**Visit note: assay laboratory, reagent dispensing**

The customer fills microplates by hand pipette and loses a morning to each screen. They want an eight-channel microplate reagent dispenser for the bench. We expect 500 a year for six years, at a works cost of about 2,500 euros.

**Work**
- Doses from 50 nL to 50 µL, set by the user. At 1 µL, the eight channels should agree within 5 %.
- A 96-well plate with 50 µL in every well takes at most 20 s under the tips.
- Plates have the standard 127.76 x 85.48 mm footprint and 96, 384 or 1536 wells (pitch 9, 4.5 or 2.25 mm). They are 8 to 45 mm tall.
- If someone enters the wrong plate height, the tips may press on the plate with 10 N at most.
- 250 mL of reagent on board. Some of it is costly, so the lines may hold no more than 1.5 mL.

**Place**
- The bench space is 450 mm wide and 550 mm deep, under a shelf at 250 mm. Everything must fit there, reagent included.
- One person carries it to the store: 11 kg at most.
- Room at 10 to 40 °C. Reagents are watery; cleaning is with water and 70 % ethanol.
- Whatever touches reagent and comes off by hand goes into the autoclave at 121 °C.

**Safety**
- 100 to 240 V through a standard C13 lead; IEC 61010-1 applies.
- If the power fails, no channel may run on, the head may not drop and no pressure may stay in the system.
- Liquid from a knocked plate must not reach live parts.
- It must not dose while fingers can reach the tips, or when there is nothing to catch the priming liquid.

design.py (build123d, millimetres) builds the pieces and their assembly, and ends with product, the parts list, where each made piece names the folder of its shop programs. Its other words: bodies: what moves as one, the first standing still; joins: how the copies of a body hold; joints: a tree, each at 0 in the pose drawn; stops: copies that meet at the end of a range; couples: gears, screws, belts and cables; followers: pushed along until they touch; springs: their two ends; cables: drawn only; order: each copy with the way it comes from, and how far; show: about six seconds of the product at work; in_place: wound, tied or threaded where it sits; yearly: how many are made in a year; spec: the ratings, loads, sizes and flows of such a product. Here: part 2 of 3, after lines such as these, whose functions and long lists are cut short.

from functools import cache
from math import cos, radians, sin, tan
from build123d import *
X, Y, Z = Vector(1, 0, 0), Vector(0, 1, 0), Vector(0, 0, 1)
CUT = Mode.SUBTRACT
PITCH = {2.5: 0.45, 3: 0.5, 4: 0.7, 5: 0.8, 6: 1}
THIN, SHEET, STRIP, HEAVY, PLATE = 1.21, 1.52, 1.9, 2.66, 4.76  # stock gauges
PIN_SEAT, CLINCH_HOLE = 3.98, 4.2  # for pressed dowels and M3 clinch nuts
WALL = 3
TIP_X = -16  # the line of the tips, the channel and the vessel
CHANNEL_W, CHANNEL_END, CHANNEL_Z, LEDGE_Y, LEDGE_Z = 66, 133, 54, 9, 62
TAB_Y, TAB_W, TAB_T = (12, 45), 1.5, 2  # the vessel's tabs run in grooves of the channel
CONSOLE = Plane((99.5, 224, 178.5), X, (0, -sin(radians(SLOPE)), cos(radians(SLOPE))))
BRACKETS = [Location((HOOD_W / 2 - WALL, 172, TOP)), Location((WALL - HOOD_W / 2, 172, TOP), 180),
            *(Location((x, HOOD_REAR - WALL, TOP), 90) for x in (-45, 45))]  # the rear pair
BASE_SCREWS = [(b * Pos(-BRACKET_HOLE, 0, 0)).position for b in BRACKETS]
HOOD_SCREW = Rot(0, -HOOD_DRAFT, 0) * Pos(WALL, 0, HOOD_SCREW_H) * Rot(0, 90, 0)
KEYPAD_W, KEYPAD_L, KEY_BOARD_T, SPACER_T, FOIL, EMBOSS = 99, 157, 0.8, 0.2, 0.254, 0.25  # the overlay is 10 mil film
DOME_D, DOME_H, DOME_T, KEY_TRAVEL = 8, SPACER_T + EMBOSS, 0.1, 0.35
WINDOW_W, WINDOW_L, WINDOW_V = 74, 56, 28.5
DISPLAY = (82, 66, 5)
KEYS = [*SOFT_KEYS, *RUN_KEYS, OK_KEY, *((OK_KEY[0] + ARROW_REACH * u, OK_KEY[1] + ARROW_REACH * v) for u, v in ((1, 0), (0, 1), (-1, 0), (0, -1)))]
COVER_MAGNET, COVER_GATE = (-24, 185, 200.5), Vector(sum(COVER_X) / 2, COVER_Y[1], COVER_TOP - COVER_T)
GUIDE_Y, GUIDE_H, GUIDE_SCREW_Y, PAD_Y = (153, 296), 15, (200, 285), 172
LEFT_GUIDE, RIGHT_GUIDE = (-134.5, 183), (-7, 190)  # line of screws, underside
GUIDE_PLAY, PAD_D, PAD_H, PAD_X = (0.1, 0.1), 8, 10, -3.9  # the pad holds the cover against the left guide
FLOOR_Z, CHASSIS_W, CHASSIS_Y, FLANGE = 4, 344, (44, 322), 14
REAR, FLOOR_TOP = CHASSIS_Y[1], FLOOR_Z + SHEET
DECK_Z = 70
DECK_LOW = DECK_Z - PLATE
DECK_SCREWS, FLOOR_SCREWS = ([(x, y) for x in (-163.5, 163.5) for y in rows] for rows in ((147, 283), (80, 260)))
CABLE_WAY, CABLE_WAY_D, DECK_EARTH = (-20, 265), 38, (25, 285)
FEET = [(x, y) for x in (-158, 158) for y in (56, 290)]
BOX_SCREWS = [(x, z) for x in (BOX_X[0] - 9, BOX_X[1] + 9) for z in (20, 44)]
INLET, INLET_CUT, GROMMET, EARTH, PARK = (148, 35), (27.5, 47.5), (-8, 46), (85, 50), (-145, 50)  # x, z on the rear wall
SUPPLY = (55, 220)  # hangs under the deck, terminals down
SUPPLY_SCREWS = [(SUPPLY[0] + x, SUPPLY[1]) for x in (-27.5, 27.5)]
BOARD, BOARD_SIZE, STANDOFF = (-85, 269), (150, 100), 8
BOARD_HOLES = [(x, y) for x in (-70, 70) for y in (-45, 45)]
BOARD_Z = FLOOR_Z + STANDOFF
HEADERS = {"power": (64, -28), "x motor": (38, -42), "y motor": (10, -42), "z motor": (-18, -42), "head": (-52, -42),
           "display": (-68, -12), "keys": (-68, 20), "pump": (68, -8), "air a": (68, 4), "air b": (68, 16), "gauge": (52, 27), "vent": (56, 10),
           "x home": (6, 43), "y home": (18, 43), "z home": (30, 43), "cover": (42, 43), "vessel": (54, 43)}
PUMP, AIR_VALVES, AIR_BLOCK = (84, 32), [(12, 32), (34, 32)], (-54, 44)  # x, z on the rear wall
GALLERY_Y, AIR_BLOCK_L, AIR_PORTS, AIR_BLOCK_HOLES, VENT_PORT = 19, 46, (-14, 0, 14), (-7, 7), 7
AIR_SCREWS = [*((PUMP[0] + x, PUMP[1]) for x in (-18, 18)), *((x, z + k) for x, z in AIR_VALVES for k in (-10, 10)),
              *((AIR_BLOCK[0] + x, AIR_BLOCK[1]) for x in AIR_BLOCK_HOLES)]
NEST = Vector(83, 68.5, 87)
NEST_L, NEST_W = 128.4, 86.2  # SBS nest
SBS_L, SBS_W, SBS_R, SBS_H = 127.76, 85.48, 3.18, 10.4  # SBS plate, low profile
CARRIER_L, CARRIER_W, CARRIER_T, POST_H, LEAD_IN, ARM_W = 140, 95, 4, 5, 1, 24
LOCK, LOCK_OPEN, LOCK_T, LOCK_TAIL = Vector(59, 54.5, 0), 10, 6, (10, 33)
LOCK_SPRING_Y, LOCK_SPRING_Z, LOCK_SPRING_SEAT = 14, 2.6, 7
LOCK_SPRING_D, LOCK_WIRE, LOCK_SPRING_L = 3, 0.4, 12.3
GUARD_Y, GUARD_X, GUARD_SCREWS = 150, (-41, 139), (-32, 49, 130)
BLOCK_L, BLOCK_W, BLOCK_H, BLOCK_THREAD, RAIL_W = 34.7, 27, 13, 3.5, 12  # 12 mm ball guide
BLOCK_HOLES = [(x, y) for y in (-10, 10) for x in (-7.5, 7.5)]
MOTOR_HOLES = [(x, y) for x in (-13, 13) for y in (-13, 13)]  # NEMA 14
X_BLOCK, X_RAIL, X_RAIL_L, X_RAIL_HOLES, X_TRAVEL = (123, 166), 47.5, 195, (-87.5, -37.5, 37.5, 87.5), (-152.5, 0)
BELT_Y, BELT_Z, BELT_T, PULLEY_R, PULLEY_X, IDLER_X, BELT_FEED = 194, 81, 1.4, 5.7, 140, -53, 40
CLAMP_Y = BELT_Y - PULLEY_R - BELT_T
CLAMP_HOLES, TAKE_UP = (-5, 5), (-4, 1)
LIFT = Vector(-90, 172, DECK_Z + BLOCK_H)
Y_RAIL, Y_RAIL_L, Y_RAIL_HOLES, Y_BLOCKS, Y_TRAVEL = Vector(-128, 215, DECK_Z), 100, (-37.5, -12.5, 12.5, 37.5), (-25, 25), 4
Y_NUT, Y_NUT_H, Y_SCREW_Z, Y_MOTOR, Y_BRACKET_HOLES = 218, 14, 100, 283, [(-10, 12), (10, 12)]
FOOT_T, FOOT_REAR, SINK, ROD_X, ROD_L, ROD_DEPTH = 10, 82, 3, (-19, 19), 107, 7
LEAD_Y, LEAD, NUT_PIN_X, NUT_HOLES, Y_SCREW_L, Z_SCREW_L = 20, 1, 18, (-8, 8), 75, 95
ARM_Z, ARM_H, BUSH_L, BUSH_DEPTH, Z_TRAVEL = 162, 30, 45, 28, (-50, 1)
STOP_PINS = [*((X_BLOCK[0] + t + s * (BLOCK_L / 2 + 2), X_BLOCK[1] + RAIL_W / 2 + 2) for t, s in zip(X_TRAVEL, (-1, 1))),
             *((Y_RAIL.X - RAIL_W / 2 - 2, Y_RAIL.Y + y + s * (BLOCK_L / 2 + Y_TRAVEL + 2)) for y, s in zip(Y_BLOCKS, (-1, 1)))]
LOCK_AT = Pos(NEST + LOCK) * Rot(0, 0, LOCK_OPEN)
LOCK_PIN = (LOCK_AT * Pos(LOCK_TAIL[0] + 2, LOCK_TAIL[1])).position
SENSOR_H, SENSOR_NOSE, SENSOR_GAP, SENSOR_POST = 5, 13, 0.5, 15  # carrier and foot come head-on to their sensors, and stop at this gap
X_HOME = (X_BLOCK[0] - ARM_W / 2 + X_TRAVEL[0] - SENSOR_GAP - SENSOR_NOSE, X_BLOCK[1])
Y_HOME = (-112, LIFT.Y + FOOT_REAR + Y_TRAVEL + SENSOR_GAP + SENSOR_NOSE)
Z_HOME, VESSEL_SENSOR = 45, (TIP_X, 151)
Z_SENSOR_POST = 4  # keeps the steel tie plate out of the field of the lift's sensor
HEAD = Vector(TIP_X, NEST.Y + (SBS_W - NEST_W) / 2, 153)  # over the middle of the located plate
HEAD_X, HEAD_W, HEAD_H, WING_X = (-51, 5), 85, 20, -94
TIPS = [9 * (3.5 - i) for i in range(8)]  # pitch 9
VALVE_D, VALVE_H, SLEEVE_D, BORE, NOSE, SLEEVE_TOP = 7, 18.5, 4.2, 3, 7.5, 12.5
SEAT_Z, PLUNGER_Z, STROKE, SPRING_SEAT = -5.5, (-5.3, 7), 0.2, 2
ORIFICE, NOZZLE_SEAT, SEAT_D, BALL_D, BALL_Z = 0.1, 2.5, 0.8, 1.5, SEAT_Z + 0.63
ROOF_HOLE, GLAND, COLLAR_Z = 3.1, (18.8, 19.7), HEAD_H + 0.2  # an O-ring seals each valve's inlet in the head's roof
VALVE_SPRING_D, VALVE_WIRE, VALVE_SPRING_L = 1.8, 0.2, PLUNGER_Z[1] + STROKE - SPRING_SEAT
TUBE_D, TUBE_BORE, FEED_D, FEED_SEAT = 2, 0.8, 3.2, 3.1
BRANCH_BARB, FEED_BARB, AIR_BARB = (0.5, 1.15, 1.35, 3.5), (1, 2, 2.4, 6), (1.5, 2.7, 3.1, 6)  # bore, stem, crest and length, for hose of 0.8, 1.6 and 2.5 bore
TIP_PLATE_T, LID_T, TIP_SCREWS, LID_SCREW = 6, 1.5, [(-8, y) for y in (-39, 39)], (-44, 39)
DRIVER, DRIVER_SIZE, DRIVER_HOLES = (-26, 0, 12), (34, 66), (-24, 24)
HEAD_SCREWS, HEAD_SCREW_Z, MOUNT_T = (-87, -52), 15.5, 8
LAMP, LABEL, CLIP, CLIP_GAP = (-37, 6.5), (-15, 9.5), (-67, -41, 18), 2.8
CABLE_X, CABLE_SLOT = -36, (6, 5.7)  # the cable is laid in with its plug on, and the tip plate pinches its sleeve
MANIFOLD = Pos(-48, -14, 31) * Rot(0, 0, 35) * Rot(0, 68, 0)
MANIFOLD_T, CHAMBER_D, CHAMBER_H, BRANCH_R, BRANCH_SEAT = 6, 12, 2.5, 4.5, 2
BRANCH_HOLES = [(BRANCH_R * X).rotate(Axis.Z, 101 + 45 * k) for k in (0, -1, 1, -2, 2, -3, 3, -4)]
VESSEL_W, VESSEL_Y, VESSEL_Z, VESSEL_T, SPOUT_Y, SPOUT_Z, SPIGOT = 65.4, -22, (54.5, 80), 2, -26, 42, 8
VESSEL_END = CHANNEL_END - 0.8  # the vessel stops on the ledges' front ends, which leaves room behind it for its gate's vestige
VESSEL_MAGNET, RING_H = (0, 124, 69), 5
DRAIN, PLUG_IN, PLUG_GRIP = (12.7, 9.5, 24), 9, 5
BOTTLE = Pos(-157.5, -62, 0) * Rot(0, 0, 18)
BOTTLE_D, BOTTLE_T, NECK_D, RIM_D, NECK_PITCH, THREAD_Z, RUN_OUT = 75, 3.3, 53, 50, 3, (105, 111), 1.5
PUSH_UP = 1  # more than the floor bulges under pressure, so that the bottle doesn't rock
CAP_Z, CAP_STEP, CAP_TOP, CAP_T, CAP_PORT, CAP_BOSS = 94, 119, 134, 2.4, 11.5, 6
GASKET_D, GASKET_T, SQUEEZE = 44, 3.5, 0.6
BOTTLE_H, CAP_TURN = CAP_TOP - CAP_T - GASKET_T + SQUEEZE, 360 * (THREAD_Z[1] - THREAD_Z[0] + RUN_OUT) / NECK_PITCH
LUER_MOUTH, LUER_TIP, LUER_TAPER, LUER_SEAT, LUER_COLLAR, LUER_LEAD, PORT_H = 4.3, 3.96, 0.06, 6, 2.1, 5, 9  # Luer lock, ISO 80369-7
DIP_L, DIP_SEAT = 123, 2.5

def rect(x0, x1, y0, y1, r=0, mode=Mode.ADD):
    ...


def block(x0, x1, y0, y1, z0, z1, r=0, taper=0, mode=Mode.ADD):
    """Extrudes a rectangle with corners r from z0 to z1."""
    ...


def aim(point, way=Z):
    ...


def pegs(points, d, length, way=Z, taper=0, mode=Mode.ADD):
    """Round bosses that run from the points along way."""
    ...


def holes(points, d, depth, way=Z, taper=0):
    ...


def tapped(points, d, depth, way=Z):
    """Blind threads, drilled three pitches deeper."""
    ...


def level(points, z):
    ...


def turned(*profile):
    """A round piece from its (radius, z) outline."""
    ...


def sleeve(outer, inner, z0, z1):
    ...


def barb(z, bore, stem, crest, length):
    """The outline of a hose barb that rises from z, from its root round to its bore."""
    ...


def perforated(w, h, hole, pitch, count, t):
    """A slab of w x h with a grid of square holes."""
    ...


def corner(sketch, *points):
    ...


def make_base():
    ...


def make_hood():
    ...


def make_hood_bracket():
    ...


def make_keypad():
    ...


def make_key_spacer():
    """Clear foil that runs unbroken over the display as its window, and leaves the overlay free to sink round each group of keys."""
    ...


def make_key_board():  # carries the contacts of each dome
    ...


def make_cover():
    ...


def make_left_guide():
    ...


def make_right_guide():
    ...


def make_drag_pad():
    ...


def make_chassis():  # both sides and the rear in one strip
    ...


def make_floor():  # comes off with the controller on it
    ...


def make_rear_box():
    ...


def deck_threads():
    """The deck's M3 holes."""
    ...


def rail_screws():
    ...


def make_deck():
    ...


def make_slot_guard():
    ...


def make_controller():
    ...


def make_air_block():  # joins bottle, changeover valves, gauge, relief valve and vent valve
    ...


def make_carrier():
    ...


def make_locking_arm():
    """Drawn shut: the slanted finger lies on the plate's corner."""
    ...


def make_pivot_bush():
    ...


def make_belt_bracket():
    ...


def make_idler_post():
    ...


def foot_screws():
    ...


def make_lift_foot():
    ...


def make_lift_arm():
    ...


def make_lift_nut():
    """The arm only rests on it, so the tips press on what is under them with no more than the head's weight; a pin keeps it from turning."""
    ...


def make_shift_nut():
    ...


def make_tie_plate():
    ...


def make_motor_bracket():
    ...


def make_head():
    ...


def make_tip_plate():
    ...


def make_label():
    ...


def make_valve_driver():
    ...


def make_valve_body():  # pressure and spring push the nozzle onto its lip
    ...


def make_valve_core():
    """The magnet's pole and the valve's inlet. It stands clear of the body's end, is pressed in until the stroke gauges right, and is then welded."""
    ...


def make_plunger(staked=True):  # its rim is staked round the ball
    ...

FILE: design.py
def make_manifold():
    with BuildPart() as body:
        block(-8.5, 8.5, -10.5, 10.5, 0, MANIFOLD_T, 2)
        holes([(0, 0, 0)], CHAMBER_D, CHAMBER_H)
        holes(BRANCH_HOLES, BRANCH_SEAT, MANIFOLD_T)
    return body.part


def make_manifold_inlet():
    r, face = CHAMBER_D / 2 + 0.04, CHAMBER_H - 0.8
    return turned((FEED_BARB[0] / 2, face), (r - 0.2, face), (r, face - 0.4), (r, 0), (r + 1, 0), (r + 1, -1.5), (2.5, -1.5), (2.5, -3), *((x, -z) for x, z in barb(3, *FEED_BARB)))


def make_nipple():  # pressed in from the chamber, whose pressure holds its head on the seat
    r, low = BRANCH_SEAT / 2 + 0.02, CHAMBER_H - 0.4
    return turned((0.5, low), (1.4, low), (1.4, CHAMBER_H), (r, CHAMBER_H), (r, MANIFOLD_T - 0.4), (r - 0.15, MANIFOLD_T), *barb(MANIFOLD_T, *BRANCH_BARB),
                  (BRANCH_BARB[0] / 2, MANIFOLD_T - 1), (0.5, MANIFOLD_T - 1))


def make_branch(i):
    """Soft tube, stretched over a barb at each end. A dose changes its pressure by a hundredth of a bar, so each valve draws its pulse from its own tube."""
    _, stem, _, length = BRANCH_BARB
    ends = MANIFOLD * Pos(BRANCH_HOLES[i] + MANIFOLD_T * Z), Pos(0, TIPS[i], COLLAR_Z)
    start, out, down, end = ((place * Pos(0, 0, length + z)).position for place, z in ((ends[0], 0), (ends[0], 18), (ends[1], 26), (ends[1], 0)))
    with BuildPart() as tube:
        with BuildLine():
            Bezier(start, out, down, end)
        with BuildSketch(Plane(start, z_dir=out - start)):
            Circle(TUBE_D / 2)
            Circle(TUBE_BORE / 2, mode=CUT)
        sweep()
        with Locations(*ends):
            add(turned((stem / 2, 0), (TUBE_D / 2 + 0.15, 0), (TUBE_D / 2 + 0.15, length + 0.1), (TUBE_BORE / 2 + 0.05, length + 0.1), (TUBE_BORE / 2 + 0.05, length), (stem / 2, length - 0.5)))
    return tube.part


# ---------------------------------------------------------------- priming vessel and bottle

@cache
def trough(grow):
    """The hollow of the vessel, or with grow = VESSEL_T its outside; the floor falls 2 degrees to the spout."""
    top = VESSEL_Z[1]
    with BuildPart() as hollow:
        block(-16 - grow, 16 + grow, -4 - grow, 109 + grow, 50, top, 4 + grow, -16)
        block(-15 - grow, 15 + grow, SPOUT_Y - 15 - grow, 30, 50, top, 14 + grow, -2)
        block(-9 + grow, 9 - grow, 10 + grow, 130, 50, 77 - 3.7 * grow, 0, 18.4, CUT)  # splash ridge, with a knife edge under the jets
        split(bisect_by=Plane((0, SPOUT_Y, 57 - grow), X, (0, -sin(radians(2)), cos(radians(2)))))
    return hollow.part


@cache
def vessel_underside():
    w, t, (low, top) = VESSEL_W / 2, VESSEL_T, VESSEL_Z
    with BuildPart() as room:
        block(t - w, w - t, VESSEL_Y + t, VESSEL_END - t, low, top - t, 4, 1)
        block(-w - 30, w + 30, LEDGE_Y - 0.3, VESSEL_END + 40, low, LEDGE_Z, 0, 3)  # the skirt rides on the channel's ledges, and its step stops against them
        add(trough(t), mode=CUT)
        holes([VESSEL_MAGNET], 6.5, 10, taper=-0.5)  # boss for the magnet
        pegs([VESSEL_MAGNET], 2.3, top - t - VESSEL_MAGNET[2])
    return room.part


def make_vessel():
    w, (low, top) = VESSEL_W / 2, VESSEL_Z
    with BuildPart() as vessel:
        block(-w, w, VESSEL_Y, VESSEL_END, low, top, 6, 1)
        pegs([(0, SPOUT_Y, low)], 39, top - low, taper=1)
        fillet(vessel.faces().sort_by(Axis.Z)[-1].edges(), 1.2)
        pegs([(0, SPOUT_Y, low)], 14, low - SPOUT_Z, -Z, 2)
        pegs([(0, SPOUT_Y, SPOUT_Z)], DRAIN[1] + 0.8, SPIGOT, -Z, 1)  # spigot for hose of 9.5 bore
        add(turned((0, 0), (5, 0), (5.3, 2), (5, 3), (0, 3)).moved(Pos(0, SPOUT_Y, SPOUT_Z - SPIGOT)))  # barb
        block(-w - TAB_W, w + TAB_W, *TAB_Y, LEDGE_Z, LEDGE_Z + TAB_T, 1.2, 1)  # tabs that hold it down
        add(vessel_underside(), mode=CUT)
        add(trough(0), mode=CUT)
        holes([(0, SPOUT_Y, SPOUT_Z - SPIGOT)], 7, 26, taper=-1)
    return vessel.part


def make_drain_tube():
    return sleeve(*DRAIN[:2], 0, DRAIN[2])


def make_drain_plug():
    r = DRAIN[1] / 2
    return turned((0, -PLUG_GRIP), (r + 0.5, -PLUG_GRIP), (r + 1, 0.5 - PLUG_GRIP), (r + 1, 0), (r + 0.3, 0), (r + 0.3, PLUG_IN - 2), (r - 0.3, PLUG_IN), (0, PLUG_IN))


@cache
def bottle_body(inset, top=BOTTLE_H):
    r, neck, rim, fade = BOTTLE_D / 2 - inset, NECK_D / 2 - inset, RIM_D / 2 - inset, THREAD_Z[1] - 0.4 * inset
    with BuildPart() as body:
        with BuildSketch(Plane.XZ) as side:
            Polygon((0, inset + PUSH_UP), (22, inset), (r, inset), (r, 83 - 0.65 * inset), (neck, 88 - 0.65 * inset),
                    (neck, fade), (rim, fade + RUN_OUT), (rim, top), (0, top), align=None)  # the thread runs out into a neck that clears the cap's crests
            fillet(corner(side, (r, 0), (r, 83)), 10 - inset)
            fillet(corner(side, (neck, 88)), 2 + inset)
        revolve()
    return body.part


def make_bottle():
    with BuildPart() as bottle:
        add(bottle_body(0))
        add(bottle_body(BOTTLE_T), mode=CUT)
    return bottle.part


@cache
def cap_room():
    r, ceiling = NECK_D / 2, CAP_TOP - CAP_T
    with BuildPart() as room:
        add(turned((0, CAP_Z), (r + 1.5, CAP_Z), (r + 0.8, THREAD_Z[0] - 1), (r, THREAD_Z[0]), (r, CAP_STEP - 3), (r - 0.9, CAP_STEP - 1), (r - 1.1, ceiling), (0, ceiling)))
        holes([(x, 0, CAP_TOP - CAP_BOSS) for x in (-CAP_PORT, CAP_PORT)], 9, 5, taper=-1)
    return room.part


def make_cap():
    with BuildPart() as cap:
        add(turned((0, CAP_Z), (32.5, CAP_Z), (32.3, CAP_Z + 3), (30.3, CAP_Z + 3.5), (29.5, CAP_STEP), (28.2, CAP_STEP + 0.5), (27.8, CAP_TOP), (0, CAP_TOP)))
        fillet(cap.edges().sort_by(Axis.Z)[-1], 1.5)
        with PolarLocations(30, 20):  # grip ribs
            with Locations(Pos(0, 0, CAP_Z + 3) * Rot(0, -1.5, 0)):
                Cone(1.9, 1.4, 17, align=(Align.CENTER, Align.CENTER, Align.MIN))
        pegs([(x, -16, CAP_TOP) for x in (-CAP_PORT, CAP_PORT)], 4, 1.5, taper=10)
        add(cap_room(), mode=CUT)
        holes([(-CAP_PORT, 0, CAP_TOP)], 5, CAP_BOSS, -Z)
        holes([(CAP_PORT, 0, CAP_TOP)], 6, CAP_BOSS, -Z)
    return cap.part


def make_feed_fitting():
    r, bore = FEED_SEAT / 2, FEED_BARB[0] / 2
    return turned((r, -7), (2.8, -7), (3.04, -6.3), (3.04, 0), (4.2, 0), (4.2, 2.5), *barb(2.5, *FEED_BARB), (bore, -DIP_SEAT), (r, -DIP_SEAT))


def make_dip_tube():
    return sleeve(FEED_D, 1, 0, DIP_L)


# ---------------------------------------------------------------- bought parts

SCREW_HEADS = {"ISO4762": {2.5: (4.5, 2.5), 3: (5.5, 3)}, "ISO7380": {2.5: (4.7, 1.4), 3: (5.7, 1.65), 4: (7.6, 2.2)}, "TAPPING": {2.9: (5.5, 2.4)}}


@cache
def screw(name):
    kind, size = name.split()
    d, length = map(float, size.lstrip("M").split("x"))
    (across, h), r = SCREW_HEADS[kind][d], d / 2
    tip = [(0.3, -length), (r, 0.8 * d - length)] if kind == "TAPPING" else [(0.77 * r, -length), (r, 0.12 * d - length)]
    crown = [(across / 2, 0.9 * h), (0.45 * across, h)] if kind == "ISO4762" else [(across / 2, 0.15 * h), (0.45 * across, 0.45 * h), (0.27 * across, h)]
    with BuildPart() as piece:
        add(turned((0, -length), *tip, (r, 0), (across / 2, 0), *crown, (0, h)))
        with BuildSketch(Plane.XY.offset(h)):
            RegularPolygon(0.33 * d, 6, major_radius=False)
        extrude(amount=-0.55 * h, mode=CUT)
    return piece.part


def pin(d, length):
    c = d / 10
    return turned((0, 0), (d / 2 - c, 0), (d / 2, c), (d / 2, length - c), (d / 2 - c, length), (0, length))


def hexagon(af, bore, z0, z1):
    with BuildPart() as piece:
        with BuildSketch(Plane.XY.offset(z0)):
            RegularPolygon(af / 2, 6, major_radius=False)
            Circle(bore / 2, mode=CUT)
        extrude(amount=z1 - z0)
    return piece.part


def make_stepper():  # NEMA 14
    with BuildPart() as motor:
        block(-17.5, 17.5, -17.5, 17.5, -28, 0, 3)
        pegs([(0, 0, 0)], 22, 2)
        holes([(0, 0, -26)], 6.04, 28)
        holes(level(MOTOR_HOLES, 0), 3, 5, -Z)
    return motor.part


def make_lead_screw(length):
    return turned((0, -26), (3, -26), (3, length - 0.5), (2.5, length), (0, length))


def make_motor_shaft():
    with BuildPart() as shaft:
        add(turned((0, -26), (3, -26), (3, 2), (2.5, 2), (2.5, 21), (0, 21)))
        block(2, 3, -3, 3, 4, 21, mode=CUT)
    return shaft.part


def make_idler():
    r = PULLEY_R
    return turned((2.5, -4.25), (8, -4.25), (8, -3.5), (r, -3.5), (r, 3.5), (8, 3.5), (8, 4.25), (2.5, 4.25))


def make_pulley():
    with BuildPart() as pulley:
        add(make_idler())
        add(sleeve(16, 5, -10.5, -4.25))
        holes([(0, 0, -7.3)], 3, 8, X)
    return pulley.part


def make_belt():
    with BuildPart() as belt:
        with BuildSketch():
            SlotCenterToCenter(PULLEY_X - IDLER_X, 2 * (PULLEY_R + BELT_T))
            SlotCenterToCenter(PULLEY_X - IDLER_X, 2 * PULLEY_R, mode=CUT)
        extrude(amount=3, both=True)
    return belt.part


def make_belt_clamp():
    with BuildPart() as clamp:
        block(-5, 5, -9.5, 9.5, 0, 3)
        holes([(0, y, 0) for y in CLAMP_HOLES], 3.2, 3)
    return clamp.part


def guide_section(play):
    with BuildSketch(Plane.YZ) as section:
        rect(-RAIL_W / 2 - play, RAIL_W / 2 + play, 0, 8 + play)
        with Locations((-6.2, 5.8), (6.2, 5.8)):
            Circle(1.2 - play, mode=CUT)
    return section.sketch


def make_rail(length, places):
    with BuildPart() as rail:
        extrude(guide_section(0), length / 2, both=True)
        holes([(x, 0, 0) for x in places], 4, 7)
    return rail.part


def make_guide_block():
    with BuildPart() as slider:
        block(-BLOCK_L / 2, BLOCK_L / 2, -BLOCK_W / 2, BLOCK_W / 2, 3, BLOCK_H)
        extrude(guide_section(0.02), BLOCK_L, both=True, mode=CUT)
        tapped(level(BLOCK_HOLES, BLOCK_H), 3, BLOCK_THREAD, -Z)
    return slider.part


def make_rod():
    with BuildPart() as rod:
        add(pin(8, ROD_L))
        holes([(0, 0, 0), (0, 0, ROD_L - 10)], 4, 10)
    return rod.part


def make_sensor():
    with BuildPart() as sensor:
        block(-5, SENSOR_NOSE, -4, 4, 0, SENSOR_H, 1)
        holes([(0, 0, 0)], 3.2, SENSOR_H)
    return sensor.part


def make_nozzle():
    r, jet, seat = NOZZLE_SEAT / 2 + 0.005, ORIFICE / 2, SEAT_D / 2
    return turned((jet, -NOSE - 2), (0.6, -NOSE - 2), (0.9, -NOSE), (r - 0.1, -NOSE), (r, 0.4 - NOSE), (r, SEAT_Z), (seat, SEAT_Z), (seat, -NOSE - 1.3), (jet, -NOSE - 1.8))


def make_supply():
    with BuildPart() as supply:
        block(-49.5, 49.5, -48.5, 48.5, 0, 30)
        block(35, 49.5, -42, 42, 16, 30, mode=CUT)  # terminals
        holes([(x - SUPPLY[0], 0, 0) for x, _ in SUPPLY_SCREWS], 3, 6)
    return supply.part


def make_inlet():
    w, h = (v / 2 - 0.1 for v in INLET_CUT)
    with BuildPart() as inlet:
        block(-w - 1.8, w + 1.8, -h - 1.3, h + 1.3, 0, 2, 2)
        block(-w, w, -h, h, -28, 0)
        for s in (-1, 1):  # catches behind the wall
            block(s * w - 0.6, s * w + 0.6, -5, 5, -SHEET - 4, -SHEET)
        block(-12, 12, -21, -4.5, -14, 2, 3, mode=CUT)
        for x, y in ((-7, -15), (7, -15), (0, -11)):  # C14 pins
            block(x - 1, x + 1, y - 2, y + 2, -14, -1)
        block(-9.5, 9.5, 8, 21, 2, 5, 1)  # rocker
    return inlet.part


def make_pump():
    with BuildPart() as pump:
        block(-28, 28, -15, 15, 4, 30, 4)
        pegs([(x, 0, 0) for x in (-18, 18)], 10, 4)  # rubber mounts
        holes([(x, 0, 0) for x in (-18, 18)], 3, 6)
        pegs([(-20, y, 30) for y in (-6, 6)], 3, 7)
    return pump.part


def make_air_valve():
    with BuildPart() as valve:
        block(-7.5, 7.5, -18, 18, 0, 18, 1)
        holes([(0, y, 0) for y in (-10, 10)], 3, 6)
        pegs([(0, y, 18) for y in (-13, -4, 9)], 3, 7)
    return valve.part


def make_barb():
    with BuildPart() as fitting:
        add(turned((0.75, -4), (2.5, -4), (2.5, 4), *barb(4, *AIR_BARB)))
        add(hexagon(7, 2, 0, 4))
    return fitting.part


def make_air_port():  # Luer female with lock lugs
    mouth = LUER_MOUTH / 2
    with BuildPart() as port:
        add(sleeve(7.78, 5, PORT_H - 1, PORT_H))
        block(-4, 4, -1.4, 1.4, 0, PORT_H, mode=Mode.INTERSECT)
        add(turned((1, -5), (2.5, -5), (2.5, 0), (3.35, 0), (3.35, PORT_H), (mouth, PORT_H), (mouth - 4 * LUER_TAPER, PORT_H - 8), (1, PORT_H - 8)))
        add(hexagon(8, 5, 0, 2.5))
    return port.part


def luer_lock(*beyond):
    """A Luer male in its collar with two starts of thread, and the outline of what follows it."""
    tip, start = LUER_TIP / 2, (3.8, 0, LUER_COLLAR + 0.35)
    rib = sweep(Pos(start) * Plane.XZ.location * Rectangle(0.6, 0.6), Helix(LUER_LEAD, LUER_LEAD, start[0], (0, 0, start[2])), is_frenet=True)
    with BuildPart() as male:
        add(turned((AIR_BARB[0] / 2, 0), (tip, 0), (tip + 4 * LUER_TAPER, 8), (4, 8), (4, LUER_COLLAR), (5.2, LUER_COLLAR), (5.2, 9.5), (4.7, 10), *beyond))
        with PolarLocations(0, 2, 41):
            add(rib)
    return male.part


def make_key_dome():
    r = DOME_D / 2
    with BuildPart() as dome:
        with BuildSketch(Plane.XZ):
            with BuildLine():
                top, under = (TangentArc((0, DOME_H - t), (r - 4 * t, 0), tangent=(1, 0)) for t in (0, DOME_T))
                Line(top @ 0, under @ 0)
                Line(top @ 1, under @ 1)
            make_face()
        revolve()
    return dome.part


def make_relief_valve():
    with BuildPart() as valve:
        add(turned((1, -4), (2.5, -4), (2.5, 0), (3.8, 0), (3.8, 13), (0, 13), (0, 0), (1, 0)))
        add(hexagon(8, 2, 0, 4))
    return valve.part


def make_vent_valve():  # its outlet is in the top
    return turned((1, -4), (2.5, -4), (2.5, 0), (9, 0), (9, 20), (1, 20), (1, 16), (0, 16), (0, 0), (1, 0))


def make_clinch_nut():
    return turned((1.5, -0.9), (CLINCH_HOLE / 2, -0.9), (CLINCH_HOLE / 2, 0), (3.15, 0), (3.15, 1.5), (1.5, 1.5))


def make_grommet(hole, bore, t):
    r, b = hole / 2, bore / 2
    return turned((b, -t - 2), (r - 0.2, -t - 2), (r + 0.8, -t), (r, -t), (r, 0), (r + 1.5, 0), (r + 1.5, 2), (b, 2))


def make_cable_sleeve():
    w, h = CABLE_SLOT
    with BuildPart() as grip:
        block(-w / 2 - 0.1, w / 2 + 0.1, -7, 0, -h / 2 - 0.2, h / 2 + 0.2)
        for y in (-8, 0):  # flanges on both sides of the wall
            block(-w / 2 - 1.2, w / 2 + 1.2, y, y + 1, -h / 2, h / 2 + 1.2)
        holes([(0, -8, 0)], 3.7, 9, Y)
    return grip.part


def make_lug():
    with BuildPart() as lug:
        add(sleeve(8, 4.3, 0, 0.8))
        block(3, 13, -2, 2, 0, 0.8)
    return lug.part


def make_display():
    with BuildPart() as display:
        Box(*DISPLAY, align=(Align.CENTER, Align.CENTER, Align.MAX))
    return display.part


def make_microplate():  # wells 384
    a, b = SBS_L / 2, SBS_W / 2
    with BuildPart() as plate:
        block(-a, a, -b, b, 0, 2.41, SBS_R)
        block(1.7 - a, a - 1.7, 1.7 - b, b - 1.7, 2.41, SBS_H, 2)
        block(3 - a, a - 3, 3 - b, b - 3, 0, 1.5, 1, mode=CUT)
        block(-55, 55, -37, 37, 2.5, SBS_H, mode=CUT)
    return plate.part + Pos(0, 0, 2.5) * perforated(110, 74, 3.6, 4.5, (24, 16), SBS_H - 2.5)


# ---------------------------------------------------------------- places

def on_wall(x, z):
    """A place on the outside of the chassis's rear wall."""
    return Location(Plane((x, REAR, z), -X, Y))


FLIP = Rot(180, 0, 0)
ON_HEAD = Pos(HEAD)
VALVES = [ON_HEAD * Pos(0, y, 0) for y in TIPS]
X_MOTOR_AT, Z_MOTOR_AT = Pos(PULLEY_X, BELT_Y, DECK_LOW), Pos(LIFT + LEAD_Y * Y)
Y_MOTOR_AT = Pos(LIFT.X, Y_MOTOR, Y_SCREW_Z) * Rot(90, 0, 0)
Y_GUIDE_AT = Pos(Y_RAIL) * Rot(0, 0, 90)
SUPPLY_AT = Pos(*SUPPLY, DECK_LOW) * FLIP
CLAMP_AT = Pos(X_BLOCK[0], CLAMP_Y + BELT_T, BELT_Z) * Rot(-90, 0, 0)
ROD_Z = LIFT.Z + FOOT_T - ROD_DEPTH
ROD_TOP = ROD_Z + ROD_L
Z_NUT_AT = Pos(LIFT.X, LIFT.Y + LEAD_Y, ARM_Z)
Y_NUT_AT = Pos(LIFT.X, Y_NUT, LIFT.Z + FOOT_T)
Z_HOME_AT = Pos(LIFT.X, LIFT.Y + Z_HOME, ROD_TOP - Z_SENSOR_POST) * Rot(0, 0, -90) * FLIP
HOME_SENSORS = [Pos(*X_HOME, DECK_Z + SENSOR_POST), Pos(*Y_HOME, DECK_Z + SENSOR_POST) * Rot(0, 0, -90), Z_HOME_AT]
HALL_SWITCHES = [Pos(*VESSEL_SENSOR, DECK_LOW) * Rot(0, 0, -90) * FLIP, Pos(RIGHT_GUIDE[0] - 2, COVER_MAGNET[1], RIGHT_GUIDE[1]) * Rot(0, 180, 0)]
RING_AT = Pos(TIP_X, 0, 0) * Pos(VESSEL_MAGNET) * FLIP
KEYS_AT = CONSOLE.location * Pos(0, 0, -FOIL)
SPACER_AT = KEYS_AT * Pos(0, 0, -SPACER_T)
KEY_BOARD_AT = SPACER_AT * Pos(0, 0, -KEY_BOARD_T)
DISPLAY_AT = KEY_BOARD_AT * Pos(0, WINDOW_V, 0)
DRIVER_AT = ON_HEAD * Pos(DRIVER) * FLIP
CABLE_EXIT = HEAD + (CABLE_X, HEAD_W / 2, CABLE_SLOT[1] / 2)
SPRING_AT = Pos(X_BLOCK[0] + ARM_W / 2 - LOCK_SPRING_SEAT, NEST.Y + LOCK.Y + LOCK_SPRING_Y, NEST.Z + LOCK_SPRING_Z) * Rot(0, 90, 0)
PLATE_AT = Pos(NEST) * Pos((SBS_L - NEST_L) / 2, (SBS_W - NEST_W) / 2, 0)
FITTING_AT = BOTTLE * Pos(CAP_PORT, 0, CAP_TOP)
DRAIN_AT = Pos(TIP_X, SPOUT_Y, SPOUT_Z - DRAIN[2])
GALLERY = Vector(AIR_BLOCK[0], REAR + GALLERY_Y, AIR_BLOCK[1])
VENT_VALVE_AT = Pos(GALLERY + (VENT_PORT, 0, 8))
PORTS_AT = [BOTTLE * Pos(-CAP_PORT, 0, CAP_TOP), aim(GALLERY - AIR_BLOCK_L / 2 * X, -X)]
PLUG_AT, FILTER_AT = (port * Pos(0, 0, PORT_H - LUER_SEAT) for port in PORTS_AT)
CLINCH_NUTS = [*(Pos(*p, DECK_LOW - SHEET) * FLIP for p in DECK_SCREWS), *(aim((x, REAR - SHEET, z), -Y) for x, z in BOX_SCREWS),
               *(b * HOOD_SCREW * Pos(0, 0, -WALL - STRIP) * FLIP for b in BRACKETS), *(CLAMP_AT * Pos(0, y, -BELT_T - STRIP) * FLIP for y in CLAMP_HOLES),
               *(Pos(*p, FLOOR_TOP + SHEET) for p in FLOOR_SCREWS), aim((PARK[0], REAR - SHEET, PARK[1]), -Y)]
# Earth, on a patch masked from the powder: the inlet's lug under a nut of its own, then those for supply and deck; the last lies on the deck
STUD_AT = on_wall(*EARTH) * FLIP
LUGS = [*(STUD_AT * Pos(0, 0, SHEET + z) * Rot(0, 0, a) for z, a in ((0.5, 180), (4.5, 90), (5.3, 0))), Pos(*DECK_EARTH, DECK_Z + 0.5) * Rot(0, 0, 180)]
BARBS = [aim(GALLERY + (x, 0, -8), -Z) for x in AIR_PORTS]

# Each kind of screw: its size and its places. Those of motors, drives, lock and air unit are set with thread locker
SCREWS = {
    "Deck screw": ("ISO7380 M3x8", [Pos(*p, DECK_Z) for p in DECK_SCREWS]),
    "Earth screw": ("ISO7380 M4x6", [LUGS[3] * Pos(0, 0, 0.8)]),
    "Base screw": ("ISO7380 M4x16", [Pos(p + STRIP * Z) for p in BASE_SCREWS]),
    "Hood screw": ("ISO7380 M3x8", [b * HOOD_SCREW for b in BRACKETS]),
    "Box screw": ("ISO7380 M3x6", [on_wall(*p) * Pos(0, 0, THIN) for p in BOX_SCREWS]),
    "Air unit screw": ("ISO7380 M3x6", [on_wall(*p) * Pos(0, 0, -SHEET) * FLIP for p in AIR_SCREWS]),
    "Floor screw": ("ISO7380 M3x6", [Pos(*p, FLOOR_Z) * FLIP for p in FLOOR_SCREWS]),
    "Supply screw": ("ISO7380 M3x8", [Pos(*p, DECK_Z) for p in SUPPLY_SCREWS]),
    "Board screw": ("ISO7380 M3x6", [Pos(*BOARD, BOARD_Z + 1.6) * Pos(p) for p in BOARD_HOLES]),
    "Bracket screw": ("ISO7380 M3x6", [Pos(*p, DECK_Z + (THIN if k < 3 else HEAVY)) for k, p in enumerate(deck_threads()[:5])]),
    "Rail screw": ("ISO7380 M4x10", [Pos(*p, DECK_LOW) * FLIP for p in rail_screws()]),
    "Belt motor screw": ("ISO7380 M3x8", [X_MOTOR_AT * Pos(*p, PLATE) for p in MOTOR_HOLES]),
    "Shift motor screw": ("ISO4762 M3x6", [Y_MOTOR_AT * Pos(*p, HEAVY) for p in MOTOR_HOLES]),
    "Foot screw": ("ISO4762 M3x10", [Pos(LIFT) * Pos(*p, FOOT_T - SINK) for p in foot_screws()]),
    "Idler screw": ("ISO4762 M3x20", [Pos(IDLER_X, BELT_Y, DECK_Z + 15.7)]),
    "Sensor screw": ("ISO7380 M3x10", [HALL_SWITCHES[0] * Pos(0, 0, SENSOR_H)]),
    "Lift sensor screw": ("ISO4762 M3x14", [Z_HOME_AT * Pos(0, 0, SENSOR_H)]),
    "Spacer screw": ("ISO7380 M3x25", [p * Pos(0, 0, SENSOR_H) for p in HOME_SENSORS[:2]]),
    "Switch screw": ("TAPPING 2.9x13", [HALL_SWITCHES[1] * Pos(0, 0, SENSOR_H)]),
    "Magnet screw": ("TAPPING 2.9x13", [RING_AT * Pos(0, 0, RING_H)]),
    "Guide screw": ("TAPPING 2.9x22", [Pos(x, y, z) * FLIP for x, z in (LEFT_GUIDE, RIGHT_GUIDE) for y in GUIDE_SCREW_Y]),
    "Carrier screw": ("ISO4762 M3x12", [Pos(*X_BLOCK, NEST.Z + POST_H) * Pos(p) for p in BLOCK_HOLES[:2]]),
    "Belt bracket screw": ("ISO4762 M3x14", [Pos(*X_BLOCK, NEST.Z + POST_H + STRIP) * Pos(p) for p in BLOCK_HOLES[2:]]),
    "Clamp screw": ("ISO4762 M3x8", [CLAMP_AT * Pos(0, y, 3) for y in CLAMP_HOLES]),
    "Pivot screw": ("ISO7380 M3x10", [LOCK_AT * Pos(0, 0, LOCK_T + 1)]),
    "Shift nut screw": ("ISO4762 M3x20", [Y_NUT_AT * Pos(x, 0, Y_NUT_H) for x in NUT_HOLES]),
    "Rod screw": ("ISO7380 M4x12", [Pos(LIFT.X + x, LIFT.Y, 0) * end for end in (Pos(0, 0, ROD_TOP + PLATE), Pos(0, 0, LIFT.Z) * FLIP) for x in ROD_X]),
    "Head screw": ("ISO4762 M3x14", [ON_HEAD * aim((x, HEAD_W / 2 + MOUNT_T, HEAD_SCREW_Z), Y) for x in HEAD_SCREWS]),
    "Tip plate screw": ("ISO7380 M2.5x12", [ON_HEAD * Pos(*p, -TIP_PLATE_T) * FLIP for p in TIP_SCREWS]),
    "Lid screw": ("ISO7380 M2.5x8", [ON_HEAD * Pos(*LID_SCREW, -LID_T) * FLIP]),
    "Driver screw": ("ISO7380 M2.5x6", [DRIVER_AT * Pos(0, y, 1.6) for y in DRIVER_HOLES]),
}


def screws(name):
    size, places = SCREWS[name]
    return [place * screw(size) for place in places]


def copies(places, piece):
    return [place * piece for place in places]


if __name__ == "__main__":
    stepper, slider, sensor = make_stepper(), make_guide_block(), make_sensor()
    assembly = Compound(children=[
        Location() * make_chassis(),  # Chassis-1
        Pos(0, 0, FLOOR_Z) * make_floor(),  # Floor-1
        Location() * make_base(),  # Base-1
        Location() * make_hood(),  # Hood-1
        Location() * make_rear_box(),  # Rear box-1
        Pos(0, 0, DECK_LOW) * make_deck(),  # Deck-1
        *copies(BRACKETS, make_hood_bracket()),  # Hood bracket
        Pos(0, GUARD_Y, DECK_Z) * make_slot_guard(),  # Slot guard-1
        *copies([Pos(*p, FLOOR_Z) for p in FEET], turned((0, -4), (6.7, -4), (8, 0), (0, 0))),  # Foot
        KEYS_AT * make_keypad(),  # Keypad-1
        SPACER_AT * make_key_spacer(),  # Key spacer-1
        *copies([SPACER_AT * Pos(key) for key in KEYS], make_key_dome()),  # Key dome
        KEY_BOARD_AT * make_key_board(),  # Key board-1
        DISPLAY_AT * make_display(),  # Display-1
        Location() * make_cover(),  # Cover-1
        Pos(LEFT_GUIDE[0], 0, LEFT_GUIDE[1]) * make_left_guide(),  # Left guide-1
        Pos(RIGHT_GUIDE[0], 0, RIGHT_GUIDE[1]) * make_right_guide(),  # Right guide-1
        Pos(RIGHT_GUIDE[0] + PAD_X, PAD_Y, RIGHT_GUIDE[1] + GUIDE_H - PAD_H) * make_drag_pad(),  # Drag pad-1
        Pos(COVER_MAGNET) * pin(6, 3),  # Cover magnet-1
        RING_AT * sleeve(10, 3.2, 0, RING_H),  # Vessel magnet-1
        *copies(HALL_SWITCHES, sensor),  # Hall switch
        *copies(HOME_SENSORS, sensor),  # Home sensor
        *copies(HOME_SENSORS[:2], sleeve(6, 3.2, -SENSOR_POST, 0)),  # Sensor spacer
        Z_HOME_AT * sleeve(6, 3.2, -Z_SENSOR_POST, 0),  # Lift sensor spacer-1
        Pos(*BOARD, BOARD_Z) * make_controller(),  # Controller-1
        *copies([Pos(*BOARD, FLOOR_Z) * Pos(p) for p in BOARD_HOLES], sleeve(CLINCH_HOLE, 3, 0, STANDOFF)),  # Standoff
        *copies(CLINCH_NUTS, make_clinch_nut()),  # Clinch nut
        SUPPLY_AT * make_supply(),  # Power supply-1
        on_wall(*INLET) * make_inlet(),  # Mains inlet-1
        STUD_AT * pin(4, 12),  # Earth stud-1
        *copies(LUGS, make_lug()),  # Earth lug
        *copies(LUGS[::3], sleeve(8, 4.3, -0.5, 0)),  # Lock washer
        *copies([lug * Pos(0, 0, 0.8) for lug in LUGS[:3:2]], hexagon(7, 4, 0, 3.2)),  # Earth nut
        on_wall(*PARK) * turned((0, -12), (1.5, -12), (1.5, 0), (3, 0), (3, 5), (6, 5), (6, 7.5), (0, 7.5)),  # Transport screw-1
        on_wall(*GROMMET) * make_grommet(12, 8, SHEET),  # Grommet-1
        Pos(*CABLE_WAY, DECK_Z) * make_grommet(CABLE_WAY_D, 32, PLATE),  # Deck grommet-1
        on_wall(*PUMP) * make_pump(),  # Air pump-1
        *copies([on_wall(*p) for p in AIR_VALVES], make_air_valve()),  # Air valve
        *copies(PORTS_AT, make_air_port()),  # Air port
        FILTER_AT * luer_lock((14.5, 11), (14.5, 15), (4, 16), *barb(16, *AIR_BARB)),  # Air filter-1
        Pos(AIR_BLOCK[0], REAR, AIR_BLOCK[1]) * make_air_block(),  # Air block-1
        *copies(BARBS, make_barb()),  # Barb
        aim(GALLERY + AIR_BLOCK_L / 2 * X, X) * make_relief_valve(),  # Relief valve-1
        VENT_VALVE_AT * make_vent_valve(),  # Vent valve-1
        Pos(X_RAIL, X_BLOCK[1], DECK_Z) * make_rail(X_RAIL_L, X_RAIL_HOLES),  # Carrier rail-1
        Pos(*X_BLOCK, DECK_Z) * slider,  # Carrier block-1
        X_MOTOR_AT * stepper,  # Belt motor-1
        X_MOTOR_AT * make_motor_shaft(),  # Belt motor shaft-1
        Pos(PULLEY_X, BELT_Y, BELT_Z) * make_pulley(),  # Pulley-1
        aim((PULLEY_X + 2, BELT_Y, BELT_Z - 7.3), X) * Pos(0, 0, 5) * turned((0, -5), (1.15, -5), (1.5, -4.64), (1.5, 0), (0, 0)),  # Set screw-1

        Pos(IDLER_X, BELT_Y, DECK_Z) * make_idler_post(),  # Idler post-1
        Pos(IDLER_X, BELT_Y, BELT_Z - 0.2) * make_idler(),  # Idler-1
        SCREWS["Idler screw"][1][0] * Pos(0, 0, -0.5) * sleeve(7, 3.2, 0, 0.5),  # Washer-1
        Pos((PULLEY_X + IDLER_X) / 2, BELT_Y, BELT_Z) * make_belt(),  # Belt-1
        Pos(*X_BLOCK, NEST.Z + POST_H) * make_belt_bracket(),  # Belt bracket-1
        CLAMP_AT * make_belt_clamp(),  # Belt clamp-1
        *copies([Pos(*p, DECK_LOW) for p in STOP_PINS], pin(4, 14)),  # Stop pin
        Pos(LOCK_PIN.X, LOCK_PIN.Y, DECK_LOW) * pin(4, 28),  # Release pin-1
        Pos(NEST) * make_carrier(),  # Carrier-1
        LOCK_AT * make_locking_arm(),  # Locking arm-1
        LOCK_AT * make_pivot_bush(),  # Pivot bush-1
        SPRING_AT * sleeve(LOCK_SPRING_D, LOCK_SPRING_D - 2 * LOCK_WIRE, 0, LOCK_SPRING_L),  # Lock spring-1
        PLATE_AT * make_microplate(),  # Microplate-1
        Y_GUIDE_AT * make_rail(Y_RAIL_L, Y_RAIL_HOLES),  # Shift rail-1
        *copies([Y_GUIDE_AT * Pos(y, 0, 0) for y in Y_BLOCKS], slider),  # Shift block
        Pos(LIFT.X, Y_MOTOR, DECK_Z) * make_motor_bracket(),  # Motor bracket-1
        Y_MOTOR_AT * stepper,  # Shift motor-1
        Y_MOTOR_AT * make_lead_screw(Y_SCREW_L),  # Shift screw-1
        Y_NUT_AT * make_shift_nut(),  # Shift nut-1
        Pos(LIFT) * make_lift_foot(),  # Lift foot-1
        *copies([Pos(LIFT.X + x, LIFT.Y, ROD_Z) for x in ROD_X], make_rod()),  # Guide rod
        Pos(LIFT + (NUT_PIN_X, LEAD_Y, 0)) * pin(4, 80),  # Nut pin-1
        Pos(LIFT.X, LIFT.Y, ROD_TOP) * make_tie_plate(),  # Tie plate-1
        Z_MOTOR_AT * stepper,  # Lift motor-1
        Z_MOTOR_AT * make_lead_screw(Z_SCREW_L),  # Lift screw-1
        Z_NUT_AT * make_lift_nut(),  # Lift nut-1
        Pos(LIFT.X, LIFT.Y, ARM_Z) * make_lift_arm(),  # Lift arm-1
        *copies([Pos(LIFT.X + x, LIFT.Y, ARM_Z + BUSH_DEPTH) for x in ROD_X], sleeve(15, 8.03, -BUSH_L, 0)),  # Ball bush
        ON_HEAD * make_head(),  # Head-1
        ON_HEAD * make_tip_plate(),  # Tip plate-1
        ON_HEAD * Pos(LABEL[0], -HEAD_W / 2, LABEL[1]) * Rot(90, 0, 0) * make_label(),  # Label-1
        ON_HEAD * aim((LAMP[0], -HEAD_W / 2, LAMP[1]), -Y) * turned((0, -8), (2.45, -8), (2.45, 0), (3.5, 0), (3.2, 1), (2, 1.2), (1.2, 2.2), (0, 2.5)),  # Pressure lamp-1
        Pos(CABLE_EXIT) * make_cable_sleeve(),  # Cable sleeve-1
        DRIVER_AT * make_valve_driver(),  # Valve driver-1
        *copies(VALVES, make_valve_body()),  # Valve body
        *copies(VALVES, make_valve_core()),  # Valve core
        *copies(VALVES, make_plunger()),  # Plunger
        *copies([v * Pos(0, 0, BALL_Z) for v in VALVES], Sphere(BALL_D / 2)),  # Valve ball
        *copies([v * Pos(0, 0, sum(GLAND) / 2) for v in VALVES], Torus(1.35, 0.35)),  # Tube seal
        *copies([v * Pos(0, 0, SPRING_SEAT) for v in VALVES], sleeve(VALVE_SPRING_D, VALVE_SPRING_D - 2 * VALVE_WIRE, 0, VALVE_SPRING_L)),  # Valve spring
        *copies(VALVES, make_nozzle()),  # Nozzle
        *copies(VALVES, sleeve(VALVE_D - 0.1, SLEEVE_D + 0.1, 1.5, VALVE_H)),  # Valve coil
        ON_HEAD * MANIFOLD * make_manifold(),  # Manifold-1
        ON_HEAD * MANIFOLD * make_manifold_inlet(),  # Manifold inlet-1
        *copies([ON_HEAD * MANIFOLD * Pos(p) for p in BRANCH_HOLES], make_nipple()),  # Nipple
        ON_HEAD * make_branch(0),  # Branch tube A-1
        ON_HEAD * make_branch(1),  # Branch tube B-1
        ON_HEAD * make_branch(2),  # Branch tube C-1
        ON_HEAD * make_branch(3),  # Branch tube D-1
        ON_HEAD * make_branch(4),  # Branch tube E-1
        ON_HEAD * make_branch(5),  # Branch tube F-1
        ON_HEAD * make_branch(6),  # Branch tube G-1
        ON_HEAD * make_branch(7),  # Branch tube H-1
        Pos(TIP_X, 0, 0) * make_vessel(),  # Priming vessel-1
        DRAIN_AT * make_drain_tube(),  # Drain tube-1
        DRAIN_AT * make_drain_plug(),  # Drain plug-1
        BOTTLE * make_bottle(),  # Bottle-1
        BOTTLE * make_cap(),  # Cap-1
        BOTTLE * Pos(0, 0, BOTTLE_H + (GASKET_T - SQUEEZE) / 2) * Torus((GASKET_D + GASKET_T) / 2, GASKET_T / 2),  # Gasket-1
        PLUG_AT * luer_lock(*barb(10, *AIR_BARB)),  # Air plug-1
        FITTING_AT * make_feed_fitting(),  # Feed fitting-1
        FITTING_AT * Pos(0, 0, -DIP_SEAT - DIP_L) * make_dip_tube(),  # Dip tube-1
        FITTING_AT * Pos(0, 0, -DIP_SEAT - DIP_L) * turned((0, -3), (4, -3), (4, 5), (FEED_SEAT / 2, 5), (FEED_SEAT / 2, -1), (0, -1)),  # Reagent filter-1
        *screws("Deck screw"),  # Deck screw
        *screws("Earth screw"),  # Earth screw
        *screws("Base screw"),  # Base screw
        *screws("Hood screw"),  # Hood screw
        *screws("Box screw"),  # Box screw
        *screws("Air unit screw"),  # Air unit screw
        *screws("Floor screw"),  # Floor screw
        *screws("Supply screw"),  # Supply screw
        *screws("Board screw"),  # Board screw
        *screws("Bracket screw"),  # Bracket screw
        *screws("Rail screw"),  # Rail screw
        *screws("Belt motor screw"),  # Belt motor screw
        *screws("Shift motor screw"),  # Shift motor screw
        *screws("Foot screw"),  # Foot screw
        *screws("Idler screw"),  # Idler screw
        *screws("Sensor screw"),  # Sensor screw
        *screws("Lift sensor screw"),  # Lift sensor screw
        *screws("Spacer screw"),  # Spacer screw
        *screws("Switch screw"),  # Switch screw
        *screws("Magnet screw"),  # Magnet screw
        *screws("Guide screw"),  # Guide screw
        *screws("Carrier screw"),  # Carrier screw
        *screws("Belt bracket screw"),  # Belt bracket screw
        *screws("Clamp screw"),  # Clamp screw
        *screws("Pivot screw"),  # Pivot screw
        *screws("Shift nut screw"),  # Shift nut screw
        *screws("Rod screw"),  # Rod screw
        *screws("Head screw"),  # Head screw
        *screws("Tip plate screw"),  # Tip plate screw
        *screws("Lid screw"),  # Lid screw
        *screws("Driver screw"),  # Driver screw
    ])


def made(folder, material, finish, **more):
    return {"folder": folder, "material": material, "finish": finish, **more}


def unit(name, finish, grams, threads=(), **more):
    return {"bought": name, "finish": finish, "grams": grams, "threads": list(threads), **more}


def thread(d, start, end, male=False, pitch=None):
    return {"male": male, "d": d, "pitch": pitch or PITCH[d], "from": start, "to": end}


def sockets(d, points, z0, z1):
    return [thread(d, (*p, z0), (*p, z1)) for p in points]


def every(name, *numbers):
    """The names of some copies of a piece, or of all screws of a kind."""
    return [f"{name}-{k}" for k in numbers or range(1, len(SCREWS[name][1]) + 1)]


def put(way, travel, *names):
    return {"put": [n if n[0] == "@" or n[-1].isdigit() else n + "-1" for n in names], "from": way, "travel": travel}


def take(name):
    return {"put": put(Z, 0, name)["put"]}


def twist(place, name):
    """The step that screws a Luer lock on."""
    return {**put(Plane(place).z_dir, LUER_SEAT + 2, name), "lead": LUER_LEAD, "at": place.position}


def drive(name, *numbers):
    """The steps that put screws in, one for each direction."""
    size, places = SCREWS[name]
    ways = {}
    for copy in every(name, *numbers):
        ways.setdefault(tuple(round(v, 5) for v in Plane(places[int(copy.split("-")[1]) - 1]).z_dir), []).append(copy)
    return [put(way, float(size.split("x")[1]) + 1, *names) for way, names in ways.items()]


def clinched(name, *nuts):
    return {"group": name, "steps": [take(name), put(Plane(CLINCH_NUTS[nuts[0] - 1]).z_dir, 3, *every("Clinch nut", *nuts))]}


def joint(name, kind, on, moves, at, axis, limits=None, **more):
    return {"name": name, "type": kind, "on": on, "moves": moves, "at": at, "axis": axis, **({"range": limits} if limits else {}), **more}


def act(name, moves, grip, at, hold, by, *curve):
    return {"act": name, "joint": moves, "from": curve[0][0], "to": curve[-1][0], "grip": grip, "at": at, "hold": hold, "by": by, "curve": curve, "source": "worked"}


def line(d, finish, *through):
    """A cable or hose through (body, point, direction), or (point, direction) on the frame."""
    return {"d": d, "finish": finish, "through": [["frame", *p][-3:] for p in through]}


def spot(place, *point):
    return (place * Pos(*point)).position


def header(name, dy=0):
    return (BOARD[0] + HEADERS[name][0], BOARD[1] + HEADERS[name][1] + dy, BOARD_Z + 1.6), -Z


def below(k):
    """Down through the deck's cable way."""
    return Vector(*CABLE_WAY, DECK_Z) + (9 * X).rotate(Axis.Z, 40 * k), -Z


def inward(dx, dz):
    """Through the grommet."""
    return (GROMMET[0] + dx, REAR, GROMMET[1] + dz), -Y


EIGHT, ROWS = range(1, 9), "ABCDEFGH"
NAVY, STEEL, MILKY = "#12276e paint", "stainless steel", "#f1f1f1 plastic"
STEPPER, GUIDE = "stepper motor NEMA 14, 0.8 A 0.1 N m, chopped from 24 V", "stainless ball guide, rail tapped from below, 12 x "
LEAD_STEPPER = STEPPER + ", with lead screw 6 x 1 x "
MOTOR_THREADS, BLOCK_THREADS = sockets(3, MOTOR_HOLES, 0, -5), sockets(3, BLOCK_HOLES, BLOCK_H, BLOCK_H - BLOCK_THREAD)
UP, BRANCH_WAY = CONSOLE.z_dir, Plane(MANIFOLD).z_dir
WIRE, HOSE = "black rubber", "clear"
LUER_TURN = 360 * LUER_SEAT / LUER_LEAD
OPEN, SHUT = ({f"valve {k}": lift for k in EIGHT} for lift in (STROKE, 0))
COLUMNS = [(TIP_X - NEST.X + NEST_L / 2 - 12.13 - 4.5 * k) * 360 / BELT_FEED for k in (0, 23)]  # the belt motor's angle at the first and last of the 384 wells' columns

product = {
    "name": "Eight-channel microplate reagent dispenser",
    "yearly": 500,
    "pieces": {
        "Chassis": made("chassis", "steel DC01", NAVY),
        "Floor": made("floor", "steel DC01", "zinc steel"),
        "Base": made("base", "ABS V0", "#eceef0 plastic"),
        "Hood": made("hood", "ABS V0", "#2b8fce plastic"),
        "Rear box": made("rear_box", "steel DC01", NAVY),
        "Deck": made("deck", "mild steel S235", "zinc steel"),
        "Hood bracket": made("hood_bracket", "steel DC01", "zinc steel"),
        "Slot guard": made("slot_guard", "stainless steel 304", STEEL),
        "Keypad": made("keypad", "PET", "#0b62b8 plastic", flexible=True),
        "Key spacer": made("key_spacer", "PET", HOSE, flexible=True),
        "Key board": made("key_board", "FR4", "green plastic"),
        "Cover": made("cover", "PC", "#0c4fae plastic"),
        "Left guide": made("left_guide", "acetal (POM)", "black plastic"),
        "Right guide": made("right_guide", "acetal (POM)", "black plastic"),
        "Drag pad": made("drag_pad", "foam", "black foam"),
        "Controller": made("controller", "FR4", "green plastic"),
        "Air block": made("air_block", "aluminium 6061-T6", "aluminium"),
        "Idler post": made("idler_post", "brass C360", "brass"),
        "Belt bracket": made("belt_bracket", "steel DC01", "zinc steel"),
        "Carrier": made("carrier", "aluminium 6061-T6", "aluminium"),
        "Locking arm": made("locking_arm", "acetal (POM)", "white plastic"),
        "Pivot bush": made("pivot_bush", "stainless steel 303", STEEL),
        "Lock spring": made("lock_spring", "stainless steel 304", STEEL),
        "Motor bracket": made("motor_bracket", "mild steel S235", "zinc steel"),
        "Shift nut": made("shift_nut", "acetal (POM)", "black plastic"),
        "Lift foot": made("lift_foot", "aluminium 6061-T6", "black anodised"),
        "Tie plate": made("tie_plate", "mild steel S235", "blackened steel"),
        "Lift nut": made("lift_nut", "acetal (POM)", "black plastic"),
        "Lift arm": made("lift_arm", "aluminium 6061-T6", "aluminium"),
        "Head": made("head", "aluminium 6061-T6", "aluminium"),
        "Tip plate": made("tip_plate", "aluminium 6061-T6", "aluminium"),
        "Label": made("label", "PET", "#e4e4e2 plastic"),
        "Valve driver": made("valve_driver", "FR4", "green plastic"),
        "Valve body": made("valve_body", "stainless steel 316", STEEL),
        "Valve core": made("valve_core", "stainless steel 430", STEEL),
        "Plunger": made("plunger", "stainless steel 430", STEEL, set=True),
        "Valve spring": made("valve_spring", "stainless steel 304", STEEL),
        "Manifold": made("manifold", "PP", MILKY),
        "Manifold inlet": made("manifold_inlet", "PP", MILKY),
        "Nipple": made("nipple", "stainless steel 316", STEEL),
        "Priming vessel": made("vessel", "PP", "#14249a plastic"),
        "Drain tube": made("drain_tube", "silicone", MILKY),
        "Drain plug": made("drain_plug", "PP", "white plastic"),
        "Bottle": made("bottle", "PP", MILKY, threads=[thread(NECK_D, (0, 0, THREAD_Z[0] - 2), (0, 0, THREAD_Z[1] + RUN_OUT), True, NECK_PITCH)]),
        "Cap": made("cap", "PP", "white plastic", threads=[thread(NECK_D, *((0, 0, z) for z in THREAD_Z), False, NECK_PITCH), *sockets(5, [(-CAP_PORT, 0)], CAP_TOP, CAP_TOP - CAP_BOSS)]),
        "Feed fitting": made("feed_fitting", "PP", MILKY),
        "Dip tube": made("dip_tube", "FEP", HOSE),
        **{f"Branch tube {row}": unit("silicone tubing 2 x 0.8", HOSE, 0.2, material="silicone") for row in ROWS},
        **{name: {"bought": size, "finish": STEEL} for name, (size, _) in SCREWS.items()},
        "Foot": {"bought": "FOOT 16x4"},
        "Cover magnet": {"bought": "MAGNET 6x3"},
        "Clinch nut": {"bought": "CLINCH M3"},
        "Tube seal": {"bought": "ORING 2x0.7", "material": "rubber EPDM"},
        "Gasket": {"bought": "ORING 44x3.5", "material": "silicone", "finish": "white rubber"},
        "Standoff": {"bought": "STANDOFF M3x8"},
        "Earth stud": {"bought": "STUD M4x12"},
        "Earth nut": {"bought": "ISO4032 M4"},
        "Set screw": {"bought": "ISO4026 M3x5"},
        "Washer": {"bought": "ISO7089 M3"},
        "Stop pin": {"bought": "ISO2338 4x14"},
        "Release pin": {"bought": "ISO2338 4x28"},
        "Nut pin": {"bought": "ISO2338 4x80"},
